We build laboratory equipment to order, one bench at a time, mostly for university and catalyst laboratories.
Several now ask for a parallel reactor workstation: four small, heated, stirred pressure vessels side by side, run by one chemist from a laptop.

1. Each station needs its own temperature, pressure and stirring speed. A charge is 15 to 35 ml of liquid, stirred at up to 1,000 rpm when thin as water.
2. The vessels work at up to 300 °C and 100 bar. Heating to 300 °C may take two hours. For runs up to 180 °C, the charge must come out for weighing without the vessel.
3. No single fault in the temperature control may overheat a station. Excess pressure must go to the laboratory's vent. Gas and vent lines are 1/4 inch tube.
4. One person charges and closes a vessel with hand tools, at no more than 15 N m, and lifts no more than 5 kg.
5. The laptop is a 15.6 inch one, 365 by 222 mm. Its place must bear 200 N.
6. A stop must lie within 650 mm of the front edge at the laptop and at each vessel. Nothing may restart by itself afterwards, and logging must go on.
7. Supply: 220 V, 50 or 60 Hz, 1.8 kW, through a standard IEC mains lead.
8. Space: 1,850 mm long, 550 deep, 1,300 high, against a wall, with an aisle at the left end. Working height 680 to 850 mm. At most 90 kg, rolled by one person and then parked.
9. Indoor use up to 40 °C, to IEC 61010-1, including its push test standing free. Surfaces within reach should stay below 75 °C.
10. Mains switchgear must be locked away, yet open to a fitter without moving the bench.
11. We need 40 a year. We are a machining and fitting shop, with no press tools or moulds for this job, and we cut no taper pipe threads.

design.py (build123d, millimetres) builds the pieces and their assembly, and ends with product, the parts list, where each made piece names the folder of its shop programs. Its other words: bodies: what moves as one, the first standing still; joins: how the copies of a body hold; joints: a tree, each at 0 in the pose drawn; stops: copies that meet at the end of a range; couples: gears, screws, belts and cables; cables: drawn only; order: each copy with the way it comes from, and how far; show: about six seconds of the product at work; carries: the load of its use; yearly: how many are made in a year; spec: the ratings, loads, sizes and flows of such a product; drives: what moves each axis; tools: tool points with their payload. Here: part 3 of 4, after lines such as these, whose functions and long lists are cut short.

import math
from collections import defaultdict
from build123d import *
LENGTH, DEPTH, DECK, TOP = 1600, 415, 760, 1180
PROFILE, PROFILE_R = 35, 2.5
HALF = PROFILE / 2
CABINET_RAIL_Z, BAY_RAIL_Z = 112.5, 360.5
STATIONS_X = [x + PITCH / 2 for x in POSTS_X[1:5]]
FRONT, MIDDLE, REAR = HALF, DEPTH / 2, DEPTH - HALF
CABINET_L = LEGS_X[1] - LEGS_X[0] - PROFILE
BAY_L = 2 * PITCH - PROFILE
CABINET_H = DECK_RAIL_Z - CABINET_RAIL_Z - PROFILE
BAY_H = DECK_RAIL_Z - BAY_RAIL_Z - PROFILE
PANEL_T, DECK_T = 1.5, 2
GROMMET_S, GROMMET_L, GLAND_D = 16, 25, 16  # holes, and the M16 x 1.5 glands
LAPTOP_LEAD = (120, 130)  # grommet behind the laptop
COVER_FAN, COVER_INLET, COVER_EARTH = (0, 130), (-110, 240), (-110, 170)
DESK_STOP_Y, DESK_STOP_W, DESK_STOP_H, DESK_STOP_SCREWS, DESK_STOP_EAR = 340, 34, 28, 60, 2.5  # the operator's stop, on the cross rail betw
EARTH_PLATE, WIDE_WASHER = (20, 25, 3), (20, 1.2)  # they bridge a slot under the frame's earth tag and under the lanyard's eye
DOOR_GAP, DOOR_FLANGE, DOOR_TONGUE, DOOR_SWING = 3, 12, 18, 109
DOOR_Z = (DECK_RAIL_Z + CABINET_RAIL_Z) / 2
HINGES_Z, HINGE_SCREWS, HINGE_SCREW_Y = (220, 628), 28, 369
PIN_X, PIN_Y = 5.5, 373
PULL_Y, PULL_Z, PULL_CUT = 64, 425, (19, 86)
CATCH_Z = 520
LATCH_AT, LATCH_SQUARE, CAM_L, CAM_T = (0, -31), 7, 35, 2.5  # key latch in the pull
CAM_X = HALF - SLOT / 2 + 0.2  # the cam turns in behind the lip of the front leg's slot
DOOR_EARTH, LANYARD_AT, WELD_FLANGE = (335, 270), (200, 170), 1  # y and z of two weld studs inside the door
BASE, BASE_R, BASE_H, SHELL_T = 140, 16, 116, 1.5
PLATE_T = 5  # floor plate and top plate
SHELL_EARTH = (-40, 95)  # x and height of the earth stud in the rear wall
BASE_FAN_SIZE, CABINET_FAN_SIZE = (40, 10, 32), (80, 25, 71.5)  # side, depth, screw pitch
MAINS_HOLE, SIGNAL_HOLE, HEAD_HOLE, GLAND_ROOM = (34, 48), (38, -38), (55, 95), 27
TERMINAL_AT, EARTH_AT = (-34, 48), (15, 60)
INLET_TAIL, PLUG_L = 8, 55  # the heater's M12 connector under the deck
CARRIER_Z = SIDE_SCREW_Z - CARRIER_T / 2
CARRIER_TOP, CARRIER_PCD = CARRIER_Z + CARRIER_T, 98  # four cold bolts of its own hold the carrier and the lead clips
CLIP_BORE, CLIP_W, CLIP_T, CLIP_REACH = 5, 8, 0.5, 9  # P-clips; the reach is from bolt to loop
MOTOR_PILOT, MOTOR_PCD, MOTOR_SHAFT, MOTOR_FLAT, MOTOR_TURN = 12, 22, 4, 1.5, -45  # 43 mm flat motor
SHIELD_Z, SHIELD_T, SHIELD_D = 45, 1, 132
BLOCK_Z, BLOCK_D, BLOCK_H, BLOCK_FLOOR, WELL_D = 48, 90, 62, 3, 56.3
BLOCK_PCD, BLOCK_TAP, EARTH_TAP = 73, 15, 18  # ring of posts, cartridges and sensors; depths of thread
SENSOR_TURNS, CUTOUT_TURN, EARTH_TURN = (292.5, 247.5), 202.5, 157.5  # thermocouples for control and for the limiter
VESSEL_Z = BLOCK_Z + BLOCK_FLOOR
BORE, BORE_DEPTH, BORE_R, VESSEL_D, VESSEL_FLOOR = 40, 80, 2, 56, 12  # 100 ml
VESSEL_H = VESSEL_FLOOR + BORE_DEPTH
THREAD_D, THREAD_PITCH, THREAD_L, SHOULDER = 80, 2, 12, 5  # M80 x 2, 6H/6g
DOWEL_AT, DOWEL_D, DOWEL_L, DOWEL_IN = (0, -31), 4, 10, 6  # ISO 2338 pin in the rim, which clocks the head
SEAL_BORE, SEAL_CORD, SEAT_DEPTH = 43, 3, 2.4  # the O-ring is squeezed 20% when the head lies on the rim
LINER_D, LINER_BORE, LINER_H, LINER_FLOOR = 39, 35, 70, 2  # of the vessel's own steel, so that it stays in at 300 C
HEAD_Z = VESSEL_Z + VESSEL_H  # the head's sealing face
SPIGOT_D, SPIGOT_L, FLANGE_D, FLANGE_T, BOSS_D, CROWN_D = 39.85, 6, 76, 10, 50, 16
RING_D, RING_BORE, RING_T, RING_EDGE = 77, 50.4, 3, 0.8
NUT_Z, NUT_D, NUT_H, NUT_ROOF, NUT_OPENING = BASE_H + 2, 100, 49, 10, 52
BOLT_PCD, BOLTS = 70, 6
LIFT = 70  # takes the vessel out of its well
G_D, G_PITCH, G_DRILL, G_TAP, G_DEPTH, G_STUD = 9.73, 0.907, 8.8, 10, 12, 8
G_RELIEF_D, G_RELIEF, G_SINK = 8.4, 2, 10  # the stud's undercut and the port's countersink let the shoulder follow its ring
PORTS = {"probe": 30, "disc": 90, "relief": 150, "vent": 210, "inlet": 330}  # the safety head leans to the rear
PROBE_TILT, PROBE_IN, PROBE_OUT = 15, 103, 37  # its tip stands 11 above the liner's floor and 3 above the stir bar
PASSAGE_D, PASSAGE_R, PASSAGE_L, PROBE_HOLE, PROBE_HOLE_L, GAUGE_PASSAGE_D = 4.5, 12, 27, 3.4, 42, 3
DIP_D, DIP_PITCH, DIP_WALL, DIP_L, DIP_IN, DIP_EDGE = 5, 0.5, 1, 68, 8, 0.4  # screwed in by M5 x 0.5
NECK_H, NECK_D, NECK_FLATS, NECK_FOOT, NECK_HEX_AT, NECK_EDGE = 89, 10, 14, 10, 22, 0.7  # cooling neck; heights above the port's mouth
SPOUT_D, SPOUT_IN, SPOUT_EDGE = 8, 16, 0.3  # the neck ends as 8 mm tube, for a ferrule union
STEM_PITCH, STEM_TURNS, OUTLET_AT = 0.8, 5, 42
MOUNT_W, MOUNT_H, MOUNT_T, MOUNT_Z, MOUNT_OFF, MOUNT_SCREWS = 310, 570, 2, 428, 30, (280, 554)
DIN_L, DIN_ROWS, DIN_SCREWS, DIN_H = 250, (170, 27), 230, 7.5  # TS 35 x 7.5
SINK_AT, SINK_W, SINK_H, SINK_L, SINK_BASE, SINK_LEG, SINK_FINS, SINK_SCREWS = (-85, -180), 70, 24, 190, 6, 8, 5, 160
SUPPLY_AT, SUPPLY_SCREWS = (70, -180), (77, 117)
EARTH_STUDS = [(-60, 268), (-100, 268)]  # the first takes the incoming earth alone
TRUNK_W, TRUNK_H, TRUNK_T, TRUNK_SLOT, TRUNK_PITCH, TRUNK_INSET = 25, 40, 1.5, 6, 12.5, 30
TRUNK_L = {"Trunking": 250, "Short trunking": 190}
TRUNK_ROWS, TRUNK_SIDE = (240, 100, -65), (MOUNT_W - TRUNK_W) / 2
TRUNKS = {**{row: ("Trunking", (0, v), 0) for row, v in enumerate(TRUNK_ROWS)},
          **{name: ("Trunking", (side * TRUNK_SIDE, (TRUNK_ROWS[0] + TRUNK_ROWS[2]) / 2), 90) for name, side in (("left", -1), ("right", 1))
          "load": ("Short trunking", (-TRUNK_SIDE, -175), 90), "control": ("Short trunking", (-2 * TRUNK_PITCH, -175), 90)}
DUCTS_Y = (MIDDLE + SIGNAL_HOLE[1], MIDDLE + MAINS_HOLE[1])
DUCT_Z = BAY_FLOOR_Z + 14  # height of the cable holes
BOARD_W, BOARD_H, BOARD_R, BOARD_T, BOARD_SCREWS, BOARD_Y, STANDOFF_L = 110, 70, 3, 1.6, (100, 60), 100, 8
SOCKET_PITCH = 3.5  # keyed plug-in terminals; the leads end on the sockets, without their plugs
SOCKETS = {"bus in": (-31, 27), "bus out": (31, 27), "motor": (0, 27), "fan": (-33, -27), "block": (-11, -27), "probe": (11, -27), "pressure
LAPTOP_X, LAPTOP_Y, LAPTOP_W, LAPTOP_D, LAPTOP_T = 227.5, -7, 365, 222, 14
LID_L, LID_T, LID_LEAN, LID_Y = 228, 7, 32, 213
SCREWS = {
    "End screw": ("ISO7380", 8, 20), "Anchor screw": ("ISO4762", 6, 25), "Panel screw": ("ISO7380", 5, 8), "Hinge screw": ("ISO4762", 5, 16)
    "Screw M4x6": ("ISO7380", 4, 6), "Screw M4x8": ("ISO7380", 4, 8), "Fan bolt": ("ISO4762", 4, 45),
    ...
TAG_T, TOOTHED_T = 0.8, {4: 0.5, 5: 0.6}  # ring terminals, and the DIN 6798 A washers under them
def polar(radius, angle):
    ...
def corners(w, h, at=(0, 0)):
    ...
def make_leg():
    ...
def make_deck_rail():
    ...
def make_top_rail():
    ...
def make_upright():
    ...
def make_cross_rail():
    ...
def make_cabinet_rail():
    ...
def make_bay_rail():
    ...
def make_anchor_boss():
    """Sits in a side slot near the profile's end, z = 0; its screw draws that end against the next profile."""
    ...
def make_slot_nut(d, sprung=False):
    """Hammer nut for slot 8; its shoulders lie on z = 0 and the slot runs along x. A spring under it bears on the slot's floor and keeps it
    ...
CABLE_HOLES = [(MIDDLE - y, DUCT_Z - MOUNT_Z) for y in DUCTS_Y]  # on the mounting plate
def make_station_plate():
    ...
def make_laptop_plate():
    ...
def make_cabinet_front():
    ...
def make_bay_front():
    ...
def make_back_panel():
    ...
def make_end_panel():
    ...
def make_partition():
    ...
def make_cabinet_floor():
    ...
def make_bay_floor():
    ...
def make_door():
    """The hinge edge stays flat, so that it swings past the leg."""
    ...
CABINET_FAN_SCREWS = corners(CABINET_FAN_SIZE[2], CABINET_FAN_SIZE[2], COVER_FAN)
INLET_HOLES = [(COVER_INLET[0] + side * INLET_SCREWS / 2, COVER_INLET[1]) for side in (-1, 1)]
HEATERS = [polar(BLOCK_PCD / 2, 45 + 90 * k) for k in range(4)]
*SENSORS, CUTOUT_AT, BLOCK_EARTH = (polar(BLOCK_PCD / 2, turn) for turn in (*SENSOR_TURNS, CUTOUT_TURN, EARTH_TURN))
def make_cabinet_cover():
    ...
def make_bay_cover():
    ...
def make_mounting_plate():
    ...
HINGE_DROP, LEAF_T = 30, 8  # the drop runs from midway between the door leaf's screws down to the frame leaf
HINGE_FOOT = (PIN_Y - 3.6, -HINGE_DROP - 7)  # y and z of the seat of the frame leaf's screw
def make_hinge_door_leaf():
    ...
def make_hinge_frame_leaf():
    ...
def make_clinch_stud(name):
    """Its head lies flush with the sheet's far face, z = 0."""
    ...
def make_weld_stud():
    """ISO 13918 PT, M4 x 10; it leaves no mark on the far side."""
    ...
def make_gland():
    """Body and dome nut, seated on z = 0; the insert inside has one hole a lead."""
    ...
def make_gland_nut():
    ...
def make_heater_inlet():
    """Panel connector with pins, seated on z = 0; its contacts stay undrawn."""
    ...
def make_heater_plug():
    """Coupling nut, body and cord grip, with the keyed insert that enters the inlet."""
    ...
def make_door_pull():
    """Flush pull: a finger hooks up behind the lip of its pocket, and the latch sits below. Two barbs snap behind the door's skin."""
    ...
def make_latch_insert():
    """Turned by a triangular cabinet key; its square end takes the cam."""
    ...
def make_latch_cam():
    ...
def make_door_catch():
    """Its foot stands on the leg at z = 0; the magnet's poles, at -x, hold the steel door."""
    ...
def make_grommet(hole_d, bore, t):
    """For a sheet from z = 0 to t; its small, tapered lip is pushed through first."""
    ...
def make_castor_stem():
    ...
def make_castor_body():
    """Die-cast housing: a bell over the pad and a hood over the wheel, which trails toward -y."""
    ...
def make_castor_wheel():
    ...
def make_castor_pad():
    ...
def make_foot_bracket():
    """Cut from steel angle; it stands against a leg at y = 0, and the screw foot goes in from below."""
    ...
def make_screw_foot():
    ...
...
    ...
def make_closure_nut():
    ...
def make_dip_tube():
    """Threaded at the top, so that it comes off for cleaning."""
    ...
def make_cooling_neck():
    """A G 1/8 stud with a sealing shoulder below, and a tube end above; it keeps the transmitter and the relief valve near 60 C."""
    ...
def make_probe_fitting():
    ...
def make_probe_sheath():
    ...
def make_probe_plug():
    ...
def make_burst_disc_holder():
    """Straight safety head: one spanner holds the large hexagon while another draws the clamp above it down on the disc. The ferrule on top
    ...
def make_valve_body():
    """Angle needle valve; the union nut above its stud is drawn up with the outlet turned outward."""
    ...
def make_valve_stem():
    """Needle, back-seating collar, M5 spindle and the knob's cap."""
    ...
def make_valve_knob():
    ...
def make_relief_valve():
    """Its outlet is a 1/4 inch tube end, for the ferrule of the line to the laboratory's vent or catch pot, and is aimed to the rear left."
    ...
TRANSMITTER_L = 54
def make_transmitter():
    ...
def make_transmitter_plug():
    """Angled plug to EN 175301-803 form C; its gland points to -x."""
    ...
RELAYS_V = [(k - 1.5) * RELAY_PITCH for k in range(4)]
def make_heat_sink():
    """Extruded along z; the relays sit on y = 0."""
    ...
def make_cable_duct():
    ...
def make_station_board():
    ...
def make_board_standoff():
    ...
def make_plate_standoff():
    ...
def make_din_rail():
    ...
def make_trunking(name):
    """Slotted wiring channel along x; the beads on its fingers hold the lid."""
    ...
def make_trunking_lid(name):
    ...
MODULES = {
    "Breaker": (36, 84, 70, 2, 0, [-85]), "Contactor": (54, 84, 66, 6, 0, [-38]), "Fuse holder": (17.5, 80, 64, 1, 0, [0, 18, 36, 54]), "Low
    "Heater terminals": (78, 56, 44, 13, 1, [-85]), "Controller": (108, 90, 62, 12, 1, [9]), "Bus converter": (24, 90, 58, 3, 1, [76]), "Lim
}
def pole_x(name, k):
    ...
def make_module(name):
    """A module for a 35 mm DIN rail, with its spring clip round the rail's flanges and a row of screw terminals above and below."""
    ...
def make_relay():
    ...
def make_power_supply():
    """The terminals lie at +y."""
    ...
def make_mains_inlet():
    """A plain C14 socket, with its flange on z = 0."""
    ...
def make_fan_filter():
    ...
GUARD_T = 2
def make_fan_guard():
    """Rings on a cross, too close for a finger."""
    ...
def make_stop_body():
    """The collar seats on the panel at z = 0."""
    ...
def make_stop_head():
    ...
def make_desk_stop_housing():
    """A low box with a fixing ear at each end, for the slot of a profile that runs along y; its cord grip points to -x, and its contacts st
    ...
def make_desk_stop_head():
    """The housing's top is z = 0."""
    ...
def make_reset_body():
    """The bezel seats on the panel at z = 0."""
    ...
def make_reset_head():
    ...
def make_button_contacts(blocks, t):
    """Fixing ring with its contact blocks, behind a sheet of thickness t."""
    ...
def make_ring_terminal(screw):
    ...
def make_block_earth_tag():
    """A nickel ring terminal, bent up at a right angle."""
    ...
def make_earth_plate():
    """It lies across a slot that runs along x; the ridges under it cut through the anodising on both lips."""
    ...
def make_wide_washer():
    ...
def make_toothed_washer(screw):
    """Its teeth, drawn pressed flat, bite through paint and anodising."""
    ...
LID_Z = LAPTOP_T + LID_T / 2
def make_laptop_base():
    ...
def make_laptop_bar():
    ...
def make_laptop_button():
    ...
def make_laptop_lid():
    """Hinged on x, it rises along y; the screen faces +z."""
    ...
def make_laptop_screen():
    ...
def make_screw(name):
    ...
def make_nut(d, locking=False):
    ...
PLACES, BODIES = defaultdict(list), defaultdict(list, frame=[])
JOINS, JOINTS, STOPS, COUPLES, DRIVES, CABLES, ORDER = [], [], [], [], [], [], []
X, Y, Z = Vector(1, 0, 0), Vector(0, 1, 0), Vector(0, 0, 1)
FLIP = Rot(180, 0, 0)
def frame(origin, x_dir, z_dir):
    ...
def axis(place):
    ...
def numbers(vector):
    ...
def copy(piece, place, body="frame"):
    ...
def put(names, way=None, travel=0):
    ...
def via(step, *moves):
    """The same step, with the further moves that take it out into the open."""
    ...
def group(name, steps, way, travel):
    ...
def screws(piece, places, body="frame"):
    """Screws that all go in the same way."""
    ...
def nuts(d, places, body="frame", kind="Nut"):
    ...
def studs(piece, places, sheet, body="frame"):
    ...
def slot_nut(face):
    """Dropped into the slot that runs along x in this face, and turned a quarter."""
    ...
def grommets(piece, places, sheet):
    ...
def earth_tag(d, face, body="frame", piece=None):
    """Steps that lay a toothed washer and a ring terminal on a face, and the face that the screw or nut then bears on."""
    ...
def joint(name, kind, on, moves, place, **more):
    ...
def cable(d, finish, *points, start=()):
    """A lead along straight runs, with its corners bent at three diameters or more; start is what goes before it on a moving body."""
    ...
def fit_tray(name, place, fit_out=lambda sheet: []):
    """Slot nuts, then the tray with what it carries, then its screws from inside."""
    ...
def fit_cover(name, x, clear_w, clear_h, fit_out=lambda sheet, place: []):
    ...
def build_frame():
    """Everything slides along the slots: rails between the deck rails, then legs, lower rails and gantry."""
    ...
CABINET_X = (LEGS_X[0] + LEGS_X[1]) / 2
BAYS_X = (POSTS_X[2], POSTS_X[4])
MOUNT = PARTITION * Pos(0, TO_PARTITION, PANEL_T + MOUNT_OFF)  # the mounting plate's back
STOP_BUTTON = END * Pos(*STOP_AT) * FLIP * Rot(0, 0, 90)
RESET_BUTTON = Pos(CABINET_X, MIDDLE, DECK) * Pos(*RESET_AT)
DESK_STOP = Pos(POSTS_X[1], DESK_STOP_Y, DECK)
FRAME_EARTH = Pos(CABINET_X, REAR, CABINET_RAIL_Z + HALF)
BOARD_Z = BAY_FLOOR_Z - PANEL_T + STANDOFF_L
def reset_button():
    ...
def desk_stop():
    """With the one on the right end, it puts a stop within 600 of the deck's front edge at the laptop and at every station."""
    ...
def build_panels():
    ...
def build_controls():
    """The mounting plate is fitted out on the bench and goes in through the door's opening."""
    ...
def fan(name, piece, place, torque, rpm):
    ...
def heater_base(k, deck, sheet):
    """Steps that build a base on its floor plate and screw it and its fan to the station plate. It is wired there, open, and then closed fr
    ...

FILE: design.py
def reactor(k, deck):
    """The head is fitted out with its nut captive, closed on the charged vessel, and the whole is set in the well."""
    body, face = f"vessel {k}", deck * Pos(0, 0, HEAD_Z)
    at = lambda z: deck * Pos(0, 0, z)
    head, ring, nut = copy("Head", face, body), copy("Thrust ring", face * Pos(0, 0, FLANGE_T), body), copy("Closure nut", at(NUT_Z), f"nut {k}")
    dip = copy("Dip tube", face * Pos(*polar(PASSAGE_R, PORTS["inlet"]), DIP_IN - SPIGOT_L - DIP_L), body)
    lid = [put(head), put(dip, -Z, DIP_IN + 2), put(ring, Z, 30), put(nut, Z, 70)]
    # The bolts press the head down on the rim with 6 kN each, against 28 kN in all at the highest burst pressure
    bolts = screws("Compression bolt", [face * Pos(*polar(BOLT_PCD / 2, 360 / BOLTS * i), FLANGE_T + RING_T + SCREWS["Compression bolt"][2]) for i in range(BOLTS)], f"nut {k}")

    def seal_in(mouth, *names):
        lid.extend([put(copy("Sealing ring", mouth, body), axis(mouth), 10), put(list(names), axis(mouth), 10)])

    entry = face * port("probe")
    fitting, probe = copy("Probe fitting", entry, body), [copy("Probe sheath", entry, body), copy("Probe plug", entry, body)]
    JOINS.append([fitting, probe[0], "crimp"])  # a swaged ferrule
    seal_in(entry, fitting)
    seal_in(face * port("disc"), copy("Burst disc holder", face * port("disc"), body))
    for name in ("inlet", "vent"):
        mouth = face * port(name)
        valve = [copy("Valve body", mouth, body), copy("Valve stem", mouth, f"{name} stem {k}"), copy("Valve knob", mouth, f"{name} stem {k}")]
        seal_in(mouth, *valve)
        joint(f"{name} {k}", "screw", body, f"{name} stem {k}", mouth * Pos(0, 0, 68), pitch=STEM_PITCH, range=[0, 360 * STEM_TURNS])
        STOPS.extend({"joint": f"{name} {k}", "at": end, "between": valve[1::-1]} for end in (0, 360 * STEM_TURNS))
    for name, unit in (("pressure", ["Transmitter", "Transmitter plug"]), ("relief", ["Relief valve"])):
        mouth, top = (face * port(name) * Pos(0, 0, z) for z in (0, NECK_H))
        neck, parts = copy("Cooling neck", mouth, body), [copy(piece, top, body) for piece in unit]
        seal_in(mouth, neck)
        lid.append(put(parts, axis(top), SPOUT_IN + 4))
        JOINS.append([parts[0], neck, "crimp"])  # the union's ferrules
    lid.append(put(probe, axis(entry), PROBE_IN + 30))
    floor = VESSEL_Z + VESSEL_FLOOR
    vessel, liner, bar = copy("Vessel", at(VESSEL_Z), body), copy("Liner", at(floor), body), copy("Stir bar", at(floor + LINER_FLOOR), f"bar {k}")
    dowel = copy("Dowel", face * Pos(*DOWEL_AT, -DOWEL_IN), body)
    JOINS.extend([[liner, vessel, "rests"], [dowel, vessel, "press"]])
    steps = [put(vessel), put(dowel, Z, DOWEL_L), put(liner, Z, BORE_DEPTH + 2), put(bar, Z, BORE_DEPTH), put(copy("O-ring", at(HEAD_Z - SEAT_DEPTH / 2), body), Z, 5), *group(f"lid {k}", lid, Z, BORE_DEPTH), bolts]
    ORDER.extend(group(f"reactor {k}", steps, Z, LIFT))
    joint(f"lift {k}", "slide", "frame", body, at(VESSEL_Z + BLOCK_H / 2), range=[0, LIFT], comes_out=True)
    joint(f"close {k}", "screw", body, f"nut {k}", at(VESSEL_Z + VESSEL_H - THREAD_L / 2), pitch=THREAD_PITCH, range=[0, 360 * THREAD_L / THREAD_PITCH], comes_out=True)  # its six bolts are slackened first
    joint(f"spin {k}", "hinge", body, f"bar {k}", at(floor + LINER_FLOOR))
    STOPS.extend([{"joint": f"lift {k}", "at": 0, "between": [vessel, f"Heating block-{k}"]}, {"joint": f"close {k}", "at": 0, "between": [bolts["put"][0], ring]}])
    COUPLES.append({"follows": f"spin {k}", "drive": f"stir {k}", "ratio": 1, "between": [bar, f"Magnet-{2 * k}"]})  # no gears: a magnetic coupling, which slips under overload


def build_deck():
    lead = Pos(CABINET_X + LAPTOP_LEAD[0], MIDDLE + LAPTOP_LEAD[1], DECK - DECK_T)
    fit_tray("Laptop plate", Pos(CABINET_X, MIDDLE, DECK) * FLIP, lambda sheet: [grommets("Deck grommet", [lead], sheet), *reset_button()])
    for k, x in enumerate(STATIONS_X, 1):
        deck = Pos(x, MIDDLE, DECK)
        fit_tray("Station plate", deck * FLIP, lambda sheet: heater_base(k, deck, sheet))
        ORDER.append(via(put(copy("Heater plug", deck * Pos(*MAINS_HOLE, -DECK_T) * FLIP), -Z, 40), Y * DEPTH))
        reactor(k, deck)
    desk_stop()


DOOR = frame((0, MIDDLE, DOOR_Z), Y, X)
LANYARD_FOOT = frame((HALF, LANYARD_AT[0], CABINET_RAIL_Z + HALF), Y, Z)

def build_door():
    catch = frame((HALF, PROFILE, CATCH_Z), X, Y)
    magnet = copy("Door catch", catch)
    ORDER.extend([slot_nut(catch * Rot(0, 0, 90)), put(magnet, Y, 10), screws("Catch screw", [catch * Pos(0, 0, 6)])])
    feet = [frame((HALF, DEPTH - PROFILE, z + HINGE_FOOT[1]), Z, -Y) for z in HINGES_Z]
    ORDER.extend(slot_nut(foot) for foot in feet)
    grip = DOOR * Pos(PULL_Y - MIDDLE, PULL_Z - DOOR_Z)
    latch = grip * Pos(*LATCH_AT)
    door, pull, insert = copy("Door", DOOR, "door"), copy("Door pull", grip, "door"), copy("Latch insert", latch, "latch")
    JOINS.append([pull, door, "snap"])
    earth, eye = (frame((PANEL_T, *at), -Y, X) for at in (DOOR_EARTH, LANYARD_AT))
    welded = [copy("Weld stud", spot, "door") for spot in (earth, eye)]
    JOINS.extend([stud, door, "weld"] for stud in welded)  # by capacitor discharge, before the powder coat
    tag, seat = earth_tag(4, earth * Pos(0, 0, WELD_FLANGE), "door")
    steps = [put(door), put(welded, X, 5), put([pull, insert], -X, 20), *tag, nuts(4, [seat], "door"),
             put(copy("Lanyard eye M4", eye * Pos(0, 0, WELD_FLANGE) * Rot(0, 0, 180), "door"), X, 12), nuts(4, [eye * Pos(0, 0, WELD_FLANGE + TAG_T)], "door", "Lock nut")]
    for z in HINGES_Z:
        spots = [frame((0, HINGE_SCREW_Y, z + side * HINGE_SCREWS / 2), Z, X) for side in (-1, 1)]
        steps += [studs("Door stud", spots, door, "door"), put([copy("Hinge door leaf", Pos(0, 0, z), "door"), copy("Hinge frame leaf", Pos(0, 0, z))], X, 16),
                  nuts(4, [spot * Pos(0, 0, PANEL_T + LEAF_T) for spot in spots], "door", "Lock nut")]
    anchor = LANYARD_FOOT * Pos(0, 0, WIDE_WASHER[1])
    ORDER.extend([slot_nut(LANYARD_FOOT), put(copy("Wide washer", LANYARD_FOOT), Z, 10), put(copy("Lanyard eye M5", anchor), Z, 10), screws("Panel screw", [anchor * Pos(0, 0, TAG_T)])])
    ORDER.extend(group("hung door", steps, -X, 40))
    ORDER.append(via(screws("Hinge screw", [foot * Pos(0, 0, DEPTH - PROFILE - HINGE_FOOT[0]) for foot in feet]), X * 80, Y * 150))
    ORDER.append(via(put(copy("Latch cam", latch * Pos(0, 0, CAM_X), "latch"), X, CAM_T + 0.5), Y * 20, X * 80, Y * DEPTH))
    ORDER.append(via(screws("Panel screw", [latch * Pos(0, 0, CAM_X + CAM_T)], "latch"), X * 80, Y * DEPTH))
    joint("door", "hinge", "frame", "door", Pos(PIN_X, PIN_Y, DOOR_Z) * FLIP, range=[0, DOOR_SWING], after={"latch": 90})
    joint("latch", "hinge", "door", "latch", latch * Pos(0, 0, CAM_X / 2), range=[0, 90], holds_by=[insert, pull])
    # The lanyard comes taut just before the door meets the leg, and keeps that leverage off the hinges
    STOPS.extend([{"joint": "door", "at": 0, "between": [door, magnet]}, {"joint": "door", "at": DOOR_SWING, "between": [door, "Leg-2"]}])


def inlet_and_fan(sheet, place):
    outside, (tag, seat) = place * Pos(0, 0, PANEL_T), earth_tag(4, place * Pos(*COVER_EARTH) * FLIP)
    return [studs("Earth stud", [outside * Pos(*COVER_EARTH) * FLIP], sheet), *tag, nuts(4, [seat]),
            put(copy("Mains inlet", outside * Pos(*COVER_INLET)), Y, 30), screws("Screw M3x8", [outside * Pos(*at, 3) for at in INLET_HOLES]), nuts(3, [place * Pos(*at) * FLIP for at in INLET_HOLES]),
            put(fan("cabinet fan", "Cabinet fan", place * Pos(*COVER_FAN, -CABINET_FAN_SIZE[1]), 0.004, 3000), -Y, 10), put(copy("Fan filter", outside * Pos(*COVER_FAN)), Y, 10),
            put(copy("Fan guard", place * Pos(*COVER_FAN, -CABINET_FAN_SIZE[1]) * FLIP), -Y, 10), screws("Fan bolt", [outside * Pos(*at, 8) for at in CABINET_FAN_SCREWS]),
            nuts(4, [place * Pos(*at, -CABINET_FAN_SIZE[1] - GUARD_T) * FLIP for at in CABINET_FAN_SCREWS], kind="Lock nut")]


LAPTOP = Pos(LAPTOP_X, LAPTOP_Y, DECK)


def close_up():
    fit_cover("Cabinet cover", CABINET_X, CABINET_L, CABINET_H, inlet_and_fan)
    for x in BAYS_X:
        fit_cover("Bay cover", x, BAY_L, BAY_H)
    lid = LAPTOP * Pos(0, LID_Y, LID_Z) * Rot(90 - LID_LEAN, 0, 0)
    parts = [copy("Laptop base", LAPTOP), copy("Laptop lid", lid, "lid"), copy("Laptop screen", lid, "lid"), copy("Laptop bar", LAPTOP), copy("Laptop button", LAPTOP)]
    ORDER.append(put(parts, Z, 20))
    JOINS.append([parts[0], "Laptop plate-1", "rests"])
    joint("lid", "hinge", "frame", "lid", lid * Rot(0, 90, 0), range=[-13, 90 + LID_LEAN], holds_by=parts[1::-1])


build_frame()
build_panels()
build_controls()
build_deck()
build_door()
close_up()


# ---------------------------------------------------------------- wiring
# 220 V AC, 8 A, from the plain inlet, in two double-insulated wires, through the breaker (10 A, 30 mA), which trips on overload too:
#   contactor poles 0, 1 -> four 3 A fuses -> four relays -> heater terminals -> sheathed cable, 3 x 0.75 mm2, and plug -> cut-out and four cartridges, 400 W, 1.8 A a station
#   power supply
#   Heater terminals: live, neutral and earth side by side for each station, and one more earth; the neutrals are bridged, and so are the earths
# 24 V DC, 6.5 A, from the power supply to the low voltage terminals: 0 +24 V; 1, 2 the same behind a 2 A fuse; 3 motor rail; 4, 5 RS-485; 6 to 9 0 V, bridged and earthed at the supply; 10 joins the two stops
#   controller, 0.2 A; its outputs switch the four relays, 12 mA each
#   limiter, 0.1 A: reads the second thermocouple of each block, and latches its contact open at 350 C or on a broken sensor, whatever controller and relays do
#   stop circuit, 0.15 A: controller output 8 -> limiter -> the NC contacts of the stop on the right end, then of the desk stop -> reset button, bridged by contactor pole 3 -> coil (pole 5) and controller input 10
#     the contactor holds itself in; after a stop or a power cut it stays out until reset is pressed, and the controller, which sees it drop, ends all four runs
#     output 8 also opens for a stop from the laptop, a block 10 K over its set point, overpressure, a broken sensor or a silent bus
#   cabinet fan, 0.1 A
#   logic rail, 0.5 A, and motor rail, 4 x 1.2 A, which contactor pole 2 cuts; both run with RS-485 to the first board, and in a six-core cable from board to board
# Each station board: motor phases and Hall sensors (eight cores; three-phase bridge, 2.4 A at peak torque), base fan (0.05 A), block and probe thermocouples (converters), transmitter (4 to 20 mA)
# 5 V, 0.1 A, from the laptop's USB port to the bus converter, which talks to the controller
# All single cores in the cabinet, 24 V and signal too, are insulated for 450/750 V, as IEC 60204-1 asks where they share trunking with mains
# In a base, the heater leads stay outside the bar guard and pass through clips on the carrier's arms, left, rear and right; the thermocouples, in silicone-glass sleeve for 1.5 kV, keep to the front and cross none of them
# Earth: inlet -> a stud of its own on the mounting plate; second stud -> heater terminals -> supply, frame, door, rear cover, and each station's floor plate, heating block and shell;
#   motor carrier and top plate are bonded to the floor plate through spacers, posts and screws on masked seats, the block a second time through its four sprung screws, and the station plate through its four screws and their toothed washers
LIVE, NEUTRAL, EARTH, RED, SHEATH, SIGNAL, GLASS = "brown plastic", "blue plastic", "#9ab820 plastic", "red plastic", "black rubber", "light grey plastic", "white fibre sleeve"
THERMOCOUPLE = "dark grey fibre sleeve"  # not green, which is kept for the earths


def on_plate(u, v, w):
    return (MOUNT * Pos(u, v, MOUNT_T + w)).position


def into_trunking(u, v, trunk, w=None):
    """A wire's end: its points from a terminal through the nearest slot to a row of the trunking, and its height there if the terminal sets one."""
    piece, middle, turn = TRUNKS[trunk]
    along, across, start, middle = Vector(polar(1, turn)), Vector(polar(1, turn + 90)), Vector(u, v), Vector(middle)
    last = (TRUNK_L[piece] / 2 - TRUNK_SLOT) // TRUNK_PITCH
    slot = middle + along * TRUNK_PITCH * max(-last, min(last, round((start - middle).dot(along) / TRUNK_PITCH)))
    away = (start - middle).dot(across)
    wall = slot + across * math.copysign(TRUNK_W / 2, away)
    inside = start + (wall - start) * abs(away) / (abs(away) - TRUNK_W / 2)
    return [start, inside] + [Vector(middle.X, TRUNK_ROWS[2])] * bool(turn), w


def pole(name, k, side, nth=0):
    """A screw terminal of a rail module; side is 1 above and -1 below."""
    _, height, _, _, row, spots = MODULES[name]
    return into_trunking(spots[nth] + pole_x(name, k), DIN_ROWS[row] + side * height / 2, row + (side < 0))


def relay_pole(k, u, v):
    return into_trunking(SINK_AT[0] + 30 * u, SINK_AT[1] + RELAYS_V[k] + 12.7 * v, "load" if u < 0 else "control", SINK_H + 9)


def supply_pole(k):
    return into_trunking(SUPPLY_AT[0] + 9.5 * (k - 3), SUPPLY_AT[1] + 62.5, 2, 16)


def route(a, b, side):
    """Points from one end to the other through the trunking. Mains, side -1, is tied to its floor and changes rows on the left; 24 V lies above it and changes rows on the right. Each has four heights."""
    lane, (first, w_first), (last, w_last) = (7 if side < 0 else 22) + 2.5 * (len(CABLES) % 4), a, b
    between = [Vector(side * TRUNK_SIDE, end[-1].Y) for end in (first, last)] * (abs(first[-1].Y - last[-1].Y) > 0.1)
    way = []
    for p, w in [*[(p, w_first or lane) for p in first], *[(p, lane) for p in between], *[(p, w_last or lane) for p in reversed(last)]]:
        if not way or (p - way[-1][0]).length > 0.1:
            if len(way) > 1 and (way[-1][0] - way[-2][0]).get_angle(p - way[-1][0]) < 1:
                way.pop()
            way.append((p, w))
    return [on_plate(p.X, p.Y, w) for p, w in way]


def link(d, finish, a, b, side):
    cable(d, finish, *route(a, b, side))


def leaving(terminal, u, v, side, x):
    """From a terminal through the trunking to one of its open corners or outer slots, and there straight out from the plate as far as x."""
    way = route(terminal, ([Vector(u, v)], None), side)
    return [*way, Vector(x, way[-1].Y, way[-1].Z)]


def to_bays(terminal, du, dv):
    """From a terminal through the trunking to the signal grommet."""
    u, v = CABLE_HOLES[0]
    slot = TRUNK_PITCH * round(u / TRUNK_PITCH)
    return route(terminal, ([Vector(u + du, v + dv), Vector(slot, TRUNK_ROWS[2] + TRUNK_W / 2 + 1), Vector(slot, TRUNK_ROWS[2])], None), 1)


def socket(x, name):
    return Vector(x + SOCKETS[name][0], BOARD_Y + SOCKETS[name][1], BOARD_Z + BOARD_T)


def wire_cabinet():
    left, top, bottom = -TRUNK_SIDE, TRUNK_ROWS[0], TRUNK_ROWS[2]
    heat, low = (lambda way, side, name=name: pole(name, way, side) for name in ("Heater terminals", "Low voltage terminals"))
    inlet = Vector(CABINET_X - COVER_INLET[0], DEPTH + PANEL_T - 24, DOOR_Z + COVER_INLET[1])
    for k, (finish, start) in enumerate(((LIVE, inlet + (7, 0, -1.5)), (NEUTRAL, inlet + (-7, 0, -1.5)))):
        cable(3, finish, *leaving(pole("Breaker", k, 1), left + 4 * k, top, -1, start.X), start)
    start, (u, v) = inlet + (0, 0, 2.5), EARTH_STUDS[0]
    cable(3, EARTH, start, on_plate(u - 26, v, on_plate(0, 0, 0).X - start.X), on_plate(u - 26, v, 2.5), on_plate(u - 14, v, 2.5))
    u, v = EARTH_STUDS[1]
    link(3, EARTH, ([Vector(u - 14, v)], 2.5), heat(11, 1), -1)
    link(3, LIVE, pole("Breaker", 0, -1), pole("Contactor", 0, -1), -1)
    link(3, NEUTRAL, pole("Breaker", 1, -1), pole("Contactor", 1, -1), -1)
    link(3, LIVE, pole("Breaker", 0, -1), supply_pole(0), -1)
    link(3, NEUTRAL, pole("Breaker", 1, -1), supply_pole(1), -1)
    link(3, EARTH, heat(12, 1), supply_pole(2), -1)
    link(3, EARTH, heat(12, 1), supply_pole(4), -1)  # earths the 0 V
    link(3, NEUTRAL, pole("Contactor", 1, 1), heat(1, 1), -1)
    for k in range(4):
        link(2.5, LIVE, pole("Contactor", 0, 1), pole("Fuse holder", 0, 1, k), -1)
        link(2.5, LIVE, pole("Fuse holder", 0, -1, k), relay_pole(k, -1, 1), -1)
        link(2.5, LIVE, relay_pole(k, -1, -1), heat(3 * k, 1), -1)
        link(1.8, RED, pole("Controller", 2 * k, -1), relay_pole(k, 1, 1), 1)
        link(1.8, SHEATH, pole("Controller", 2 * k + 1, -1), relay_pole(k, 1, -1), 1)
    link(3, RED, supply_pole(5), low(0, -1), 1)
    link(3, SHEATH, supply_pole(3), low(9, -1), 1)
    link(2, RED, low(1, -1), pole("Controller", 0, 1), 1)
    link(2, SHEATH, low(6, -1), pole("Controller", 1, 1), 1)
    link(2, RED, low(2, -1), pole("Limiter", 0, 1), 1)
    link(2, SHEATH, low(7, -1), pole("Limiter", 1, 1), 1)
    link(2, RED, pole("Controller", 8, 1), pole("Limiter", 6, 1), 1)
    link(2.5, RED, low(0, 1), pole("Contactor", 2, 1), 1)
    link(2.5, RED, pole("Contactor", 2, -1), low(3, -1), 1)
    link(2, SHEATH, pole("Contactor", 5, 1), low(8, 1), 1)
    link(2, RED, pole("Contactor", 3, -1), pole("Contactor", 5, -1), 1)  # the holding contact
    link(2, RED, pole("Contactor", 5, -1), pole("Controller", 10, 1), 1)  # tells the controller
    for way in (4, 5):
        link(2, SIGNAL, pole("Controller", way, 1), low(way, -1), 1)
    link(3, SIGNAL, pole("Controller", 11, -1), pole("Bus converter", 1, -1), 1)
    # cabinet fan; earth of cover, frame and door; the door's wire rope lanyard; laptop
    fan_lead = Vector(CABINET_X - COVER_FAN[0] + CABINET_FAN_SIZE[0] / 2, DEPTH - 5, DOOR_Z + COVER_FAN[1])
    for k, (finish, way) in enumerate(((RED, 1), (SHEATH, 9))):
        x, lead = fan_lead.X + 20 + 4 * k, fan_lead + Z * (2 - 4 * k)
        cable(1.5, finish, *leaving(low(way, -1), left - TRUNK_W / 2 - 6 - 3 * k, TRUNK_ROWS[1], 1, x), (x, lead.Y - 40, lead.Z), (x, lead.Y, lead.Z), lead)
    tag = Vector(CABINET_X - COVER_EARTH[0] - 11, DEPTH - 4, DOOR_Z + COVER_EARTH[1])
    cable(3, EARTH, *leaving(heat(2, 1), left, top - 16, -1, tag.X), (tag.X, DEPTH - 50, tag.Z), tag)
    tag = FRAME_EARTH.position + (11, 0, EARTH_PLATE[2] + 4)
    cable(3, EARTH, *leaving(heat(5, 1), left, bottom + 14, -1, tag.X), tag + Z * 40, tag)
    barrel = lambda y, z, way=-1: [["door", [PANEL_T + WELD_FLANGE + 2, y + 14 * way, z], [0, way, 0]]]
    cable(3, EARTH, (70, 290, 170), (200, 290, 170), *leaving(heat(8, 1), left, bottom + 8, -1, 200)[::-1], start=barrel(*DOOR_EARTH))
    y, eye = LANYARD_AT[0], LANYARD_FOOT.position + (0, 14, WIDE_WASHER[1] + 2)
    cable(1.5, "stainless steel", (40, y + 40, 160), (95, y + 40, 145), (95, y + 70, 140), (HALF, y + 70, eye.Z + 3), eye, start=barrel(*LANYARD_AT, 1))
    x, y = CABINET_X + LAPTOP_LEAD[0], MIDDLE + LAPTOP_LEAD[1]
    cable(3, SHEATH, *leaving(pole("Bus converter", 1, 1), -left, top - 10, 1, x), (x, y, 715), (x, y, DECK + 9), (x, LAPTOP_Y + LAPTOP_D, DECK + 9))
    # the desk stop, through the same grommet, and the reset button
    for side, terminal in ((-1, low(10, -1)), (1, pole("Contactor", 3, 1))):
        grip = DESK_STOP.position + (-DESK_STOP_W / 2 - 6, 1.1 * side, DESK_STOP_H / 2)
        cable(2, RED, *leaving(terminal, -left, top - 16 + 1.2 * side, 1, x + 3), (x + 3, y + 1.1 * side, 708), (x + 3, y + 1.1 * side, grip.Z), grip)
    for side, terminal in ((-1, pole("Contactor", 3, 1)), (1, pole("Contactor", 5, -1))):
        contact = (RESET_BUTTON * Pos(0, 12 * side, -47)).position
        cable(2, RED, *leaving(terminal, -left, top - 3 + 1.2 * side, 1, x + 14), (x + 14, y - 20, 688 + 1.2 * side), (contact.X, contact.Y, 688 + 1.2 * side), contact)
    # bus and far stop, along the signal duct
    y = DUCTS_Y[0]
    for k, (way, finish) in enumerate(((3, RED), (2, RED), (6, SHEATH), (7, SHEATH), (4, SIGNAL), (5, SIGNAL))):
        pin, du, dv = socket(STATIONS_X[0] + SOCKET_PITCH * (k - 2.5), "bus in"), 2.6 * (k % 3), 2.6 * (k // 3 - 0.5)
        cable(2.5, finish, *to_bays(low(way, 1), du, dv), (pin.X, y - du, DUCT_Z + dv), (pin.X, y - du, 435), (pin.X, pin.Y, 435), pin)
    for a, b in zip(STATIONS_X, STATIONS_X[1:]):
        out, to = socket(a, "bus out"), socket(b, "bus in")
        cable(5, SIGNAL, out, (out.X, out.Y, 435), (out.X, y - 4, 435), (out.X, y - 4, DUCT_Z), (to.X, y - 4, DUCT_Z), (to.X, y - 4, 435), (to.X, to.Y, 435), to)
    for side, terminal in ((-1, pole("Limiter", 7, 1)), (1, low(10, 1))):
        contact = (STOP_BUTTON * Pos(0, 12 * side, -47)).position
        behind = contact - X * (34 + 2 * side)
        cable(2, RED, *to_bays(terminal, -4, 1.2 * side), (behind.X, y + 4, DUCT_Z + 1.2 * side), behind, contact)


def wire_station(k, x):
    deck = Vector(x, MIDDLE, DECK)
    at = lambda *p: deck + p
    # mains, from the heater terminals along the duct and up to the plug; the cable's three cores part at the terminals
    (u, v), (du, dv), level = CABLE_HOLES[1], corners(-7, -7)[(0, 2, 1, 3)[k - 1]], 55 + 7 * k
    _, height, depth, _, row, (middle,) = MODULES["Heater terminals"]
    cup, plug = (middle + pole_x("Heater terminals", 3 * k - 2), DIN_ROWS[row] - 0.38 * height), at(*MAINS_HOLE, -DECK_T - PLUG_L)
    cable(6.5, SHEATH, on_plate(*cup, 0.7 * depth - 3), on_plate(*cup, level), on_plate(u + du, v + dv, level), (plug.X, DUCTS_Y[1] - du, DUCT_Z + dv), plug - Z * 60, plug)
    # in the base: three silicone cores from the inlet; cartridges and cut-out in glass-braided nickel wire; earths in green-yellow plastic
    inner, outer, way_x = TERMINAL_AT[1] - 9, TERMINAL_AT[1] + 9, [TERMINAL_AT[0] + u for u in WAYS]
    for core, (finish, way) in enumerate(((LIVE, 0), (NEUTRAL, 2), (EARTH, 3))):
        rise, z = MAINS_HOLE[0] + 2.5 * (1 - core), 19 - 2.5 * core
        cable(2.3, finish, at(rise, MAINS_HOLE[1], INLET_TAIL - DECK_T), at(rise, MAINS_HOLE[1], z), at(rise - 24, outer + 8, z), at(way_x[way], outer + 8, z - 3), at(way_x[way], outer, z - 3))
    loop, loop_z = CARRIER_PCD / 2 + CLIP_REACH, CARRIER_TOP + CLIP_T + CLIP_BORE / 2

    def clipped(turn, sense, out=0, up=0):
        """Two points of a lead's way through the clip on one arm: anticlockwise for a sense of 1, and so far out and up from the loop's middle."""
        return [(Pos(deck) * Rot(0, 0, turn) * Pos(loop + out, 11 * side * sense, loop_z + up)).position for side in (-1, 1)]

    def heater_lead(d, start, way, end, z):
        """Down from its bush, through its clips, and into the terminal's inner side."""
        drop = [Vector(start.X, start.Y, way[0].Z), *way] if way else [Vector(start.X, start.Y, DECK + z)]
        cable(d, GLASS, start, *drop, *[at(end, inner - 7, z)] * bool(way), at(end, inner, z))

    for n, (heater, arms, sense) in enumerate(zip(HEATERS, ([90], [], [180], [0, 90]), (1, 0, -1, 1))):
        for way, side in ((1, -1), (2, 1)):
            z, up = (9, 14, 12, 16)[n] + 0.9 * side, -1 if n < 3 else 1
            through = [p for turn in arms for p in clipped(turn, sense, 0.9 * side, up)] + [at(-12.5 - 0.9 * side, inner - 7, z)] * (sense > 0)
            heater_lead(1.6, at(heater[0] + side, heater[1], SHIELD_Z - 2), through, way_x[way] + 1.7 * (1 - n % 3), z)
    for way, side in ((0, 1), (1, -1)):
        heater_lead(2, at(CUTOUT_AT[0], CUTOUT_AT[1] - 1.5 * side, BLOCK_Z - 6), clipped(180, -1, 1.05 * side, 0.9), way_x[way] - 3, 16)
    tag = at(EARTH_AT[0] - 14, EARTH_AT[1], PLATE_T + 2.2)
    cable(2, EARTH, tag, tag - X * 6, at(way_x[3], outer + 8, 7.2), at(way_x[3], outer, 7.2))
    tag = polar(BLOCK_PCD / 2 + 6.8, EARTH_TURN)
    cable(2, EARTH, at(*tag, BLOCK_Z - 13.6), at(*tag, 21), at(way_x[3], inner - 8, 21), at(way_x[3], inner, 17.5))
    tag = (SHELL_EARTH[0], BASE / 2 - SHELL_T - 2.7)
    cable(2, EARTH, at(*tag, SHELL_EARTH[1] - 14), at(*tag, 30), at(way_x[3], outer + 5, 30), at(way_x[3], outer + 5, 18), at(way_x[3], outer, 17))

    def down(xy, name, level, pin=0):
        end = socket(x + pin, name)
        return [at(*xy, level - DECK), (end.X, end.Y, level - 50), end]

    # signals, down to the station board
    cable(4, SIGNAL, at(*polar(31, MOTOR_TURN), CARRIER_Z - 3), at(SIGNAL_HOLE[0] - 1.5, SIGNAL_HOLE[1], CARRIER_Z - 3), *down((SIGNAL_HOLE[0] - 1.5, SIGNAL_HOLE[1]), "motor", 520))
    for dx, fan_lead in ((-0.7, RED), (0.7, SHEATH)):
        cable(1.2, fan_lead, at(dx, -BASE_FAN_SIZE[0] / 2, -7), at(dx, -40, -7), *down((dx, -40), "fan", 540, 2.5 * dx))
    # the block's two twin thermocouple cables: one to the board, one along the duct to the limiter
    beside = [(SIGNAL_HOLE[0] + 2.4, SIGNAL_HOLE[1] + dy) for dy in (0.8, -2)]
    cable(2.4, THERMOCOUPLE, at(*SENSORS[0], BLOCK_Z - 5), at(*SENSORS[0], 20), at(26, -40, 14), at(*beside[0], 14), *down(beside[0], "block", 560))
    du, dv = -7.2, 2.4 * (2.5 - k)
    lane = Vector(x + beside[1][0], DUCTS_Y[0] - du, DUCT_Z + dv)
    cable(2.4, THERMOCOUPLE, at(*SENSORS[1], BLOCK_Z - 5), at(*SENSORS[1], loop_z), *clipped(270, 1), at(*beside[1], 20), at(*beside[1], -100), lane + Z * 40, lane,
          *to_bays(pole("Limiter", 2 * k - 1.5, -1), du, dv)[::-1])
    # the head's two leads hang in a loop behind the base, with slack for the lift
    face = Pos(x, MIDDLE, DECK + HEAD_Z)
    gland = (face * port("pressure") * Pos(-19, 0, NECK_H + TRANSMITTER_L + 23)).position
    plug = face * port("probe") * Pos(0, 0, PROBE_OUT + 20)
    for name, dx, points in (("pressure", -2, [(gland, -X), (gland + (-9, 8, -1), Y), (gland + (22, 26, -28), Vector(0.4, 0.4, -0.8)), (at(34, 56, 200), -Z)]),
                             ("probe", 2, [(plug.position, axis(plug)), (plug.position + (3, 12, 9), Y), (at(42, 56, 200), -Z)])):
        hx, hy = HEAD_HOLE[0] + dx, HEAD_HOLE[1]
        cable(2, SIGNAL, at(hx + 14, hy + 50, 40), at(hx + 14, hy + 50, 4), at(hx + 7, hy + 25, 4), at(hx + 7, hy + 25, 60), at(hx, hy, 60), *down((hx, hy), name, 620 + 5 * dx),
              start=[[f"vessel {k}", numbers(p), numbers(way.normalized())] for p, way in points])


wire_cabinet()
for station in enumerate(STATIONS_X, 1):
    wire_station(*station)


def copies(name, piece):
    return [place * piece for place in PLACES[name]]


if __name__ == "__main__":
    assembly = Compound(children=[
        *copies("Deck rail", make_deck_rail()),  # Deck rail
        *copies("Cross rail", make_cross_rail()),  # Cross rail
        *copies("Anchor boss", make_anchor_boss()),  # Anchor boss
        *copies("Anchor screw", make_screw("Anchor screw")),  # Anchor screw
        *copies("Anchor nut", make_slot_nut(6)),  # Anchor nut
        *copies("Leg", make_leg()),  # Leg
        *copies("End screw", make_screw("End screw")),  # End screw
        *copies("Cabinet rail", make_cabinet_rail()),  # Cabinet rail
        *copies("Bay rail", make_bay_rail()),  # Bay rail
        *copies("Castor stem", make_castor_stem()),  # Castor stem
        *copies("Castor body", make_castor_body()),  # Castor body
        *copies("Castor wheel", make_castor_wheel()),  # Castor wheel
        *copies("Castor pad", make_castor_pad()),  # Castor pad
        *copies("Upright", make_upright()),  # Upright
        *copies("Top rail", make_top_rail()),  # Top rail
        *copies("Slot nut", make_slot_nut(5, sprung=True)),  # Slot nut
        *copies("Foot bracket", make_foot_bracket()),  # Foot bracket
        *copies("Foot screw", make_screw("Foot screw")),  # Foot screw
        *copies("Screw foot", make_screw_foot()),  # Screw foot
        *copies("Partition", make_partition()),  # Partition
        *copies("Partition grommet", make_grommet(GROMMET_L, 19, PANEL_T)),  # Partition grommet
        *copies("Plate standoff", make_plate_standoff()),  # Plate standoff
        *copies("Panel screw", make_screw("Panel screw")),  # Panel screw
        *copies("Cabinet floor", make_cabinet_floor()),  # Cabinet floor
        *copies("Bay floor", make_bay_floor()),  # Bay floor
        *copies("Board standoff", make_board_standoff()),  # Board standoff
        *copies("Cable duct", make_cable_duct()),  # Cable duct
        *copies("Screw M4x8", make_screw("Screw M4x8")),  # Screw M4x8
        *copies("Nut M4", make_nut(4)),  # Nut M4
        *copies("Station board", make_station_board()),  # Station board
        *copies("Screw M3x8", make_screw("Screw M3x8")),  # Screw M3x8
        *copies("End panel", make_end_panel()),  # End panel
        *copies("Stop button body", make_stop_body()),  # Stop button body
        *copies("Stop button head", make_stop_head()),  # Stop button head
        *copies("Stop button contacts", make_button_contacts(2, PANEL_T)),  # Stop button contacts
        *copies("Reset button body", make_reset_body()),  # Reset button body
        *copies("Reset button head", make_reset_head()),  # Reset button head
        *copies("Reset button contacts", make_button_contacts(1, DECK_T)),  # Reset button contacts
        *copies("Desk stop housing", make_desk_stop_housing()),  # Desk stop housing
        *copies("Desk stop head", make_desk_stop_head()),  # Desk stop head
        *copies("Cabinet front", make_cabinet_front()),  # Cabinet front
        *copies("Bay front", make_bay_front()),  # Bay front
        *copies("Back panel", make_back_panel()),  # Back panel
        *copies("Mounting plate", make_mounting_plate()),  # Mounting plate
        *copies("DIN rail", make_din_rail()),  # DIN rail
        *copies("Plate grommet", make_grommet(GROMMET_L, 19, MOUNT_T)),  # Plate grommet
        *copies("Breaker", make_module("Breaker")),  # Breaker
        *copies("Contactor", make_module("Contactor")),  # Contactor
        *copies("Fuse holder", make_module("Fuse holder")),  # Fuse holder
        *copies("Low voltage terminals", make_module("Low voltage terminals")),  # Low voltage terminals
        *copies("Heater terminals", make_module("Heater terminals")),  # Heater terminals
        *copies("Controller", make_module("Controller")),  # Controller
        *copies("Bus converter", make_module("Bus converter")),  # Bus converter
        *copies("Limiter", make_module("Limiter")),  # Limiter
        *copies("Toothed washer M4", make_toothed_washer(4)),  # Toothed washer M4
        *copies("Earth tag M4", make_ring_terminal(4)),  # Earth tag M4
        *copies("Heat sink", make_heat_sink()),  # Heat sink
        *copies("Solid state relay", make_relay()),  # Solid state relay
        *copies("Power supply", make_power_supply()),  # Power supply
        *copies("Screw M3x5", make_screw("Screw M3x5")),  # Screw M3x5
        *copies("Trunking", make_trunking("Trunking")),  # Trunking
        *copies("Trunking lid", make_trunking_lid("Trunking")),  # Trunking lid
        *copies("Short trunking", make_trunking("Short trunking")),  # Short trunking
        *copies("Short trunking lid", make_trunking_lid("Short trunking")),  # Short trunking lid
        *copies("Toothed washer M5", make_toothed_washer(5)),  # Toothed washer M5
        *copies("Earth tag M5", make_ring_terminal(5)),  # Earth tag M5
        *copies("Earth plate", make_earth_plate()),  # Earth plate
        *copies("Frame earth screw", make_screw("Frame earth screw")),  # Frame earth screw
        *copies("Laptop plate", make_laptop_plate()),  # Laptop plate
        *copies("Deck grommet", make_grommet(GROMMET_S, 12, DECK_T)),  # Deck grommet
        *copies("Station plate", make_station_plate()),  # Station plate
        *copies("Motor stator", make_motor_stator()),  # Motor stator
        *copies("Motor rotor", make_motor_rotor()),  # Motor rotor
        *copies("Magnet bar", make_magnet_bar()),  # Magnet bar
        *copies("Magnet", make_magnet()),  # Magnet
        *copies("Motor carrier", make_motor_carrier()),  # Motor carrier
        *copies("Motor screw", make_screw("Motor screw")),  # Motor screw
        *copies("Set screw", make_screw("Set screw")),  # Set screw
        *copies("Block earth tag", make_block_earth_tag()),  # Block earth tag
        *copies("Earth spring", make_spring_stack("Earth spring")),  # Earth spring
        *copies("Block earth screw", make_screw("Block earth screw")),  # Block earth screw
        *copies("Heating block", make_heating_block()),  # Heating block
        *copies("Cartridge heater", make_cartridge()),  # Cartridge heater
        *copies("Block sensor", make_block_sensor()),  # Block sensor
        *copies("Cut-out", make_cut_out()),  # Cut-out
        *copies("Floor plate", make_floor_plate()),  # Floor plate
        *copies("Ceramic terminal", make_ceramic_terminal()),  # Ceramic terminal
        *copies("Screw M3x16", make_screw("Screw M3x16")),  # Screw M3x16
        *copies("Screw M4x6", make_screw("Screw M4x6")),  # Screw M4x6
        *copies("Carrier spacer", make_carrier_spacer()),  # Carrier spacer
        *copies("Carrier screw", make_screw("Carrier screw")),  # Carrier screw
        *copies("Lead clip", make_lead_clip()),  # Lead clip
        *copies("Bar guard", make_bar_guard()),  # Bar guard
        *copies("Ceramic post", make_ceramic_post()),  # Ceramic post
        *copies("Heat shield", make_heat_shield()),  # Heat shield
        *copies("Block screw", make_screw("Block screw")),  # Block screw
        *copies("Block spring", make_spring_stack("Block spring")),  # Block spring
        *copies("Insulation", make_insulation()),  # Insulation
        *copies("Well gasket", make_well_gasket()),  # Well gasket
        *copies("Corner post", make_corner_post()),  # Corner post
        *copies("Post screw", make_screw("Post screw")),  # Post screw
        *copies("Shell", make_shell()),  # Shell
        *copies("Top plate", make_top_plate()),  # Top plate

        *copies("Fan stud", make_clinch_stud("Fan stud")),  # Fan stud
        *copies("Gland", make_gland()),  # Gland
        *copies("Gland nut", make_gland_nut()),  # Gland nut
        *copies("Heater inlet", make_heater_inlet()),  # Heater inlet
        *copies("Heater plug", make_heater_plug()),  # Heater plug
        *copies("Base fan frame", make_fan_frame(*BASE_FAN_SIZE, 3)),  # Base fan frame
        *copies("Base fan rotor", make_fan_rotor(*BASE_FAN_SIZE[:2])),  # Base fan rotor
        *copies("Lock nut M3", make_nut(3, locking=True)),  # Lock nut M3
        *copies("Head", make_head()),  # Head
        *copies("Thrust ring", make_thrust_ring()),  # Thrust ring
        *copies("Closure nut", make_closure_nut()),  # Closure nut
        *copies("Dip tube", make_dip_tube()),  # Dip tube
        *copies("Compression bolt", make_screw("Compression bolt")),  # Compression bolt
        *copies("Sealing ring", make_sealing_ring()),  # Sealing ring
        *copies("Valve body", make_valve_body()),  # Valve body
        *copies("Valve stem", make_valve_stem()),  # Valve stem
        *copies("Valve knob", make_valve_knob()),  # Valve knob
        *copies("Burst disc holder", make_burst_disc_holder()),  # Burst disc holder
        *copies("Cooling neck", make_cooling_neck()),  # Cooling neck
        *copies("Transmitter", make_transmitter()),  # Transmitter
        *copies("Transmitter plug", make_transmitter_plug()),  # Transmitter plug
        *copies("Relief valve", make_relief_valve()),  # Relief valve
        *copies("Probe fitting", make_probe_fitting()),  # Probe fitting
        *copies("Probe sheath", make_probe_sheath()),  # Probe sheath
        *copies("Probe plug", make_probe_plug()),  # Probe plug
        *copies("Vessel", make_vessel()),  # Vessel
        *copies("Dowel", make_dowel()),  # Dowel
        *copies("Liner", make_liner()),  # Liner
        *copies("Stir bar", make_stir_bar()),  # Stir bar
        *copies("O-ring", make_o_ring()),  # O-ring
        *copies("Door catch", make_door_catch()),  # Door catch
        *copies("Catch screw", make_screw("Catch screw")),  # Catch screw
        *copies("Door", make_door()),  # Door
        *copies("Door pull", make_door_pull()),  # Door pull
        *copies("Latch insert", make_latch_insert()),  # Latch insert
        *copies("Latch cam", make_latch_cam()),  # Latch cam
        *copies("Weld stud", make_weld_stud()),  # Weld stud
        *copies("Lanyard eye M4", make_ring_terminal(4)),  # Lanyard eye M4
        *copies("Lock nut M4", make_nut(4, locking=True)),  # Lock nut M4
        *copies("Door stud", make_clinch_stud("Door stud")),  # Door stud
        *copies("Hinge door leaf", make_hinge_door_leaf()),  # Hinge door leaf
        *copies("Hinge frame leaf", make_hinge_frame_leaf()),  # Hinge frame leaf
        *copies("Lanyard eye M5", make_ring_terminal(5)),  # Lanyard eye M5
        *copies("Wide washer", make_wide_washer()),  # Wide washer
        *copies("Hinge screw", make_screw("Hinge screw")),  # Hinge screw
        *copies("Cabinet cover", make_cabinet_cover()),  # Cabinet cover
        *copies("Earth stud", make_clinch_stud("Earth stud")),  # Earth stud
        *copies("Mains inlet", make_mains_inlet()),  # Mains inlet
        *copies("Nut M3", make_nut(3)),  # Nut M3
        *copies("Cabinet fan frame", make_fan_frame(*CABINET_FAN_SIZE, 4)),  # Cabinet fan frame
        *copies("Cabinet fan rotor", make_fan_rotor(*CABINET_FAN_SIZE[:2])),  # Cabinet fan rotor
        *copies("Fan filter", make_fan_filter()),  # Fan filter
        *copies("Fan guard", make_fan_guard()),  # Fan guard
        *copies("Fan bolt", make_screw("Fan bolt")),  # Fan bolt
        *copies("Bay cover", make_bay_cover()),  # Bay cover
        *copies("Laptop base", make_laptop_base()),  # Laptop base
        *copies("Laptop lid", make_laptop_lid()),  # Laptop lid
        *copies("Laptop screen", make_laptop_screen()),  # Laptop screen
        *copies("Laptop bar", make_laptop_bar()),  # Laptop bar
        *copies("Laptop button", make_laptop_button()),  # Laptop button
    ])


def made(name, material, finish, **more):
    return {name: {"folder": name.lower().replace(" ", "_").replace("-", "_"), "material": material, "finish": finish, **more}}


def bought(name, sold_as, material, finish, grams, *threads):
    return {name: {"bought": sold_as, "material": material, "finish": finish, "grams": grams, **({"threads": list(threads)} if threads else {})}}


def thread(male, d, pitch, start, end):
    return {"male": male, "d": d, "pitch": pitch, "from": list(start), "to": list(end)}


STUD = thread(True, G_D, G_PITCH, (0, 0, -G_RELIEF), (0, 0, -G_STUD))
CASTOR = "levelling castor, 36 wheel, M8 stem, 60 kg"
MOTOR = "flat brushless motor 43 mm, 24 V 20 W, 0.055 N m, Hall sensors for 3.3 V, two shielded ball bearings"
VALVE = "angle needle valve, 316, long G 1/8 stud on a union to 1/4 inch ferrule, graphite packing, 20 MPa"
PROBE = "type K sheathed thermocouple 1/8 inch x 140, insulated junction, with miniature plug"
TRANSMITTER = "pressure transmitter 0 to 16 MPa, 4 to 20 mA, 8 mm ferrule union, with angled plug"
HINGE = "concealed pin hinge for flush doors, 110 degrees"
STOP = "emergency stop switch actuator for a 22.3 hole, 40 mm mushroom, latching"
DESK_STOP_UNIT = "emergency stop switch in a slim housing for profiles, 32 mm mushroom, latching, two NC contacts, 24 V 2 A, IP65"
RESET = "push button actuator for a 22.3 hole, flush, momentary, spring return"
PULL = "snap-in flush pull 90 x 22 with undercut grip and key-operated quarter-turn latch with detent, for 1.5 mm sheet"
COMPUTER = "laptop computer 15.6 inch, lid on a torque hinge"
BASE_FAN, CABINET_FAN = "axial fan 40 x 40 x 10 with brushless motor, 24 V 1.2 W, 11 m3/h", "axial fan 80 x 80 x 25 with brushless motor, 24 V 2.4 W, 64 m3/h"
SS, WHITE, BLACK = "stainless steel 316", "#f2f2f2 paint", "black plastic"

PIECES = {}
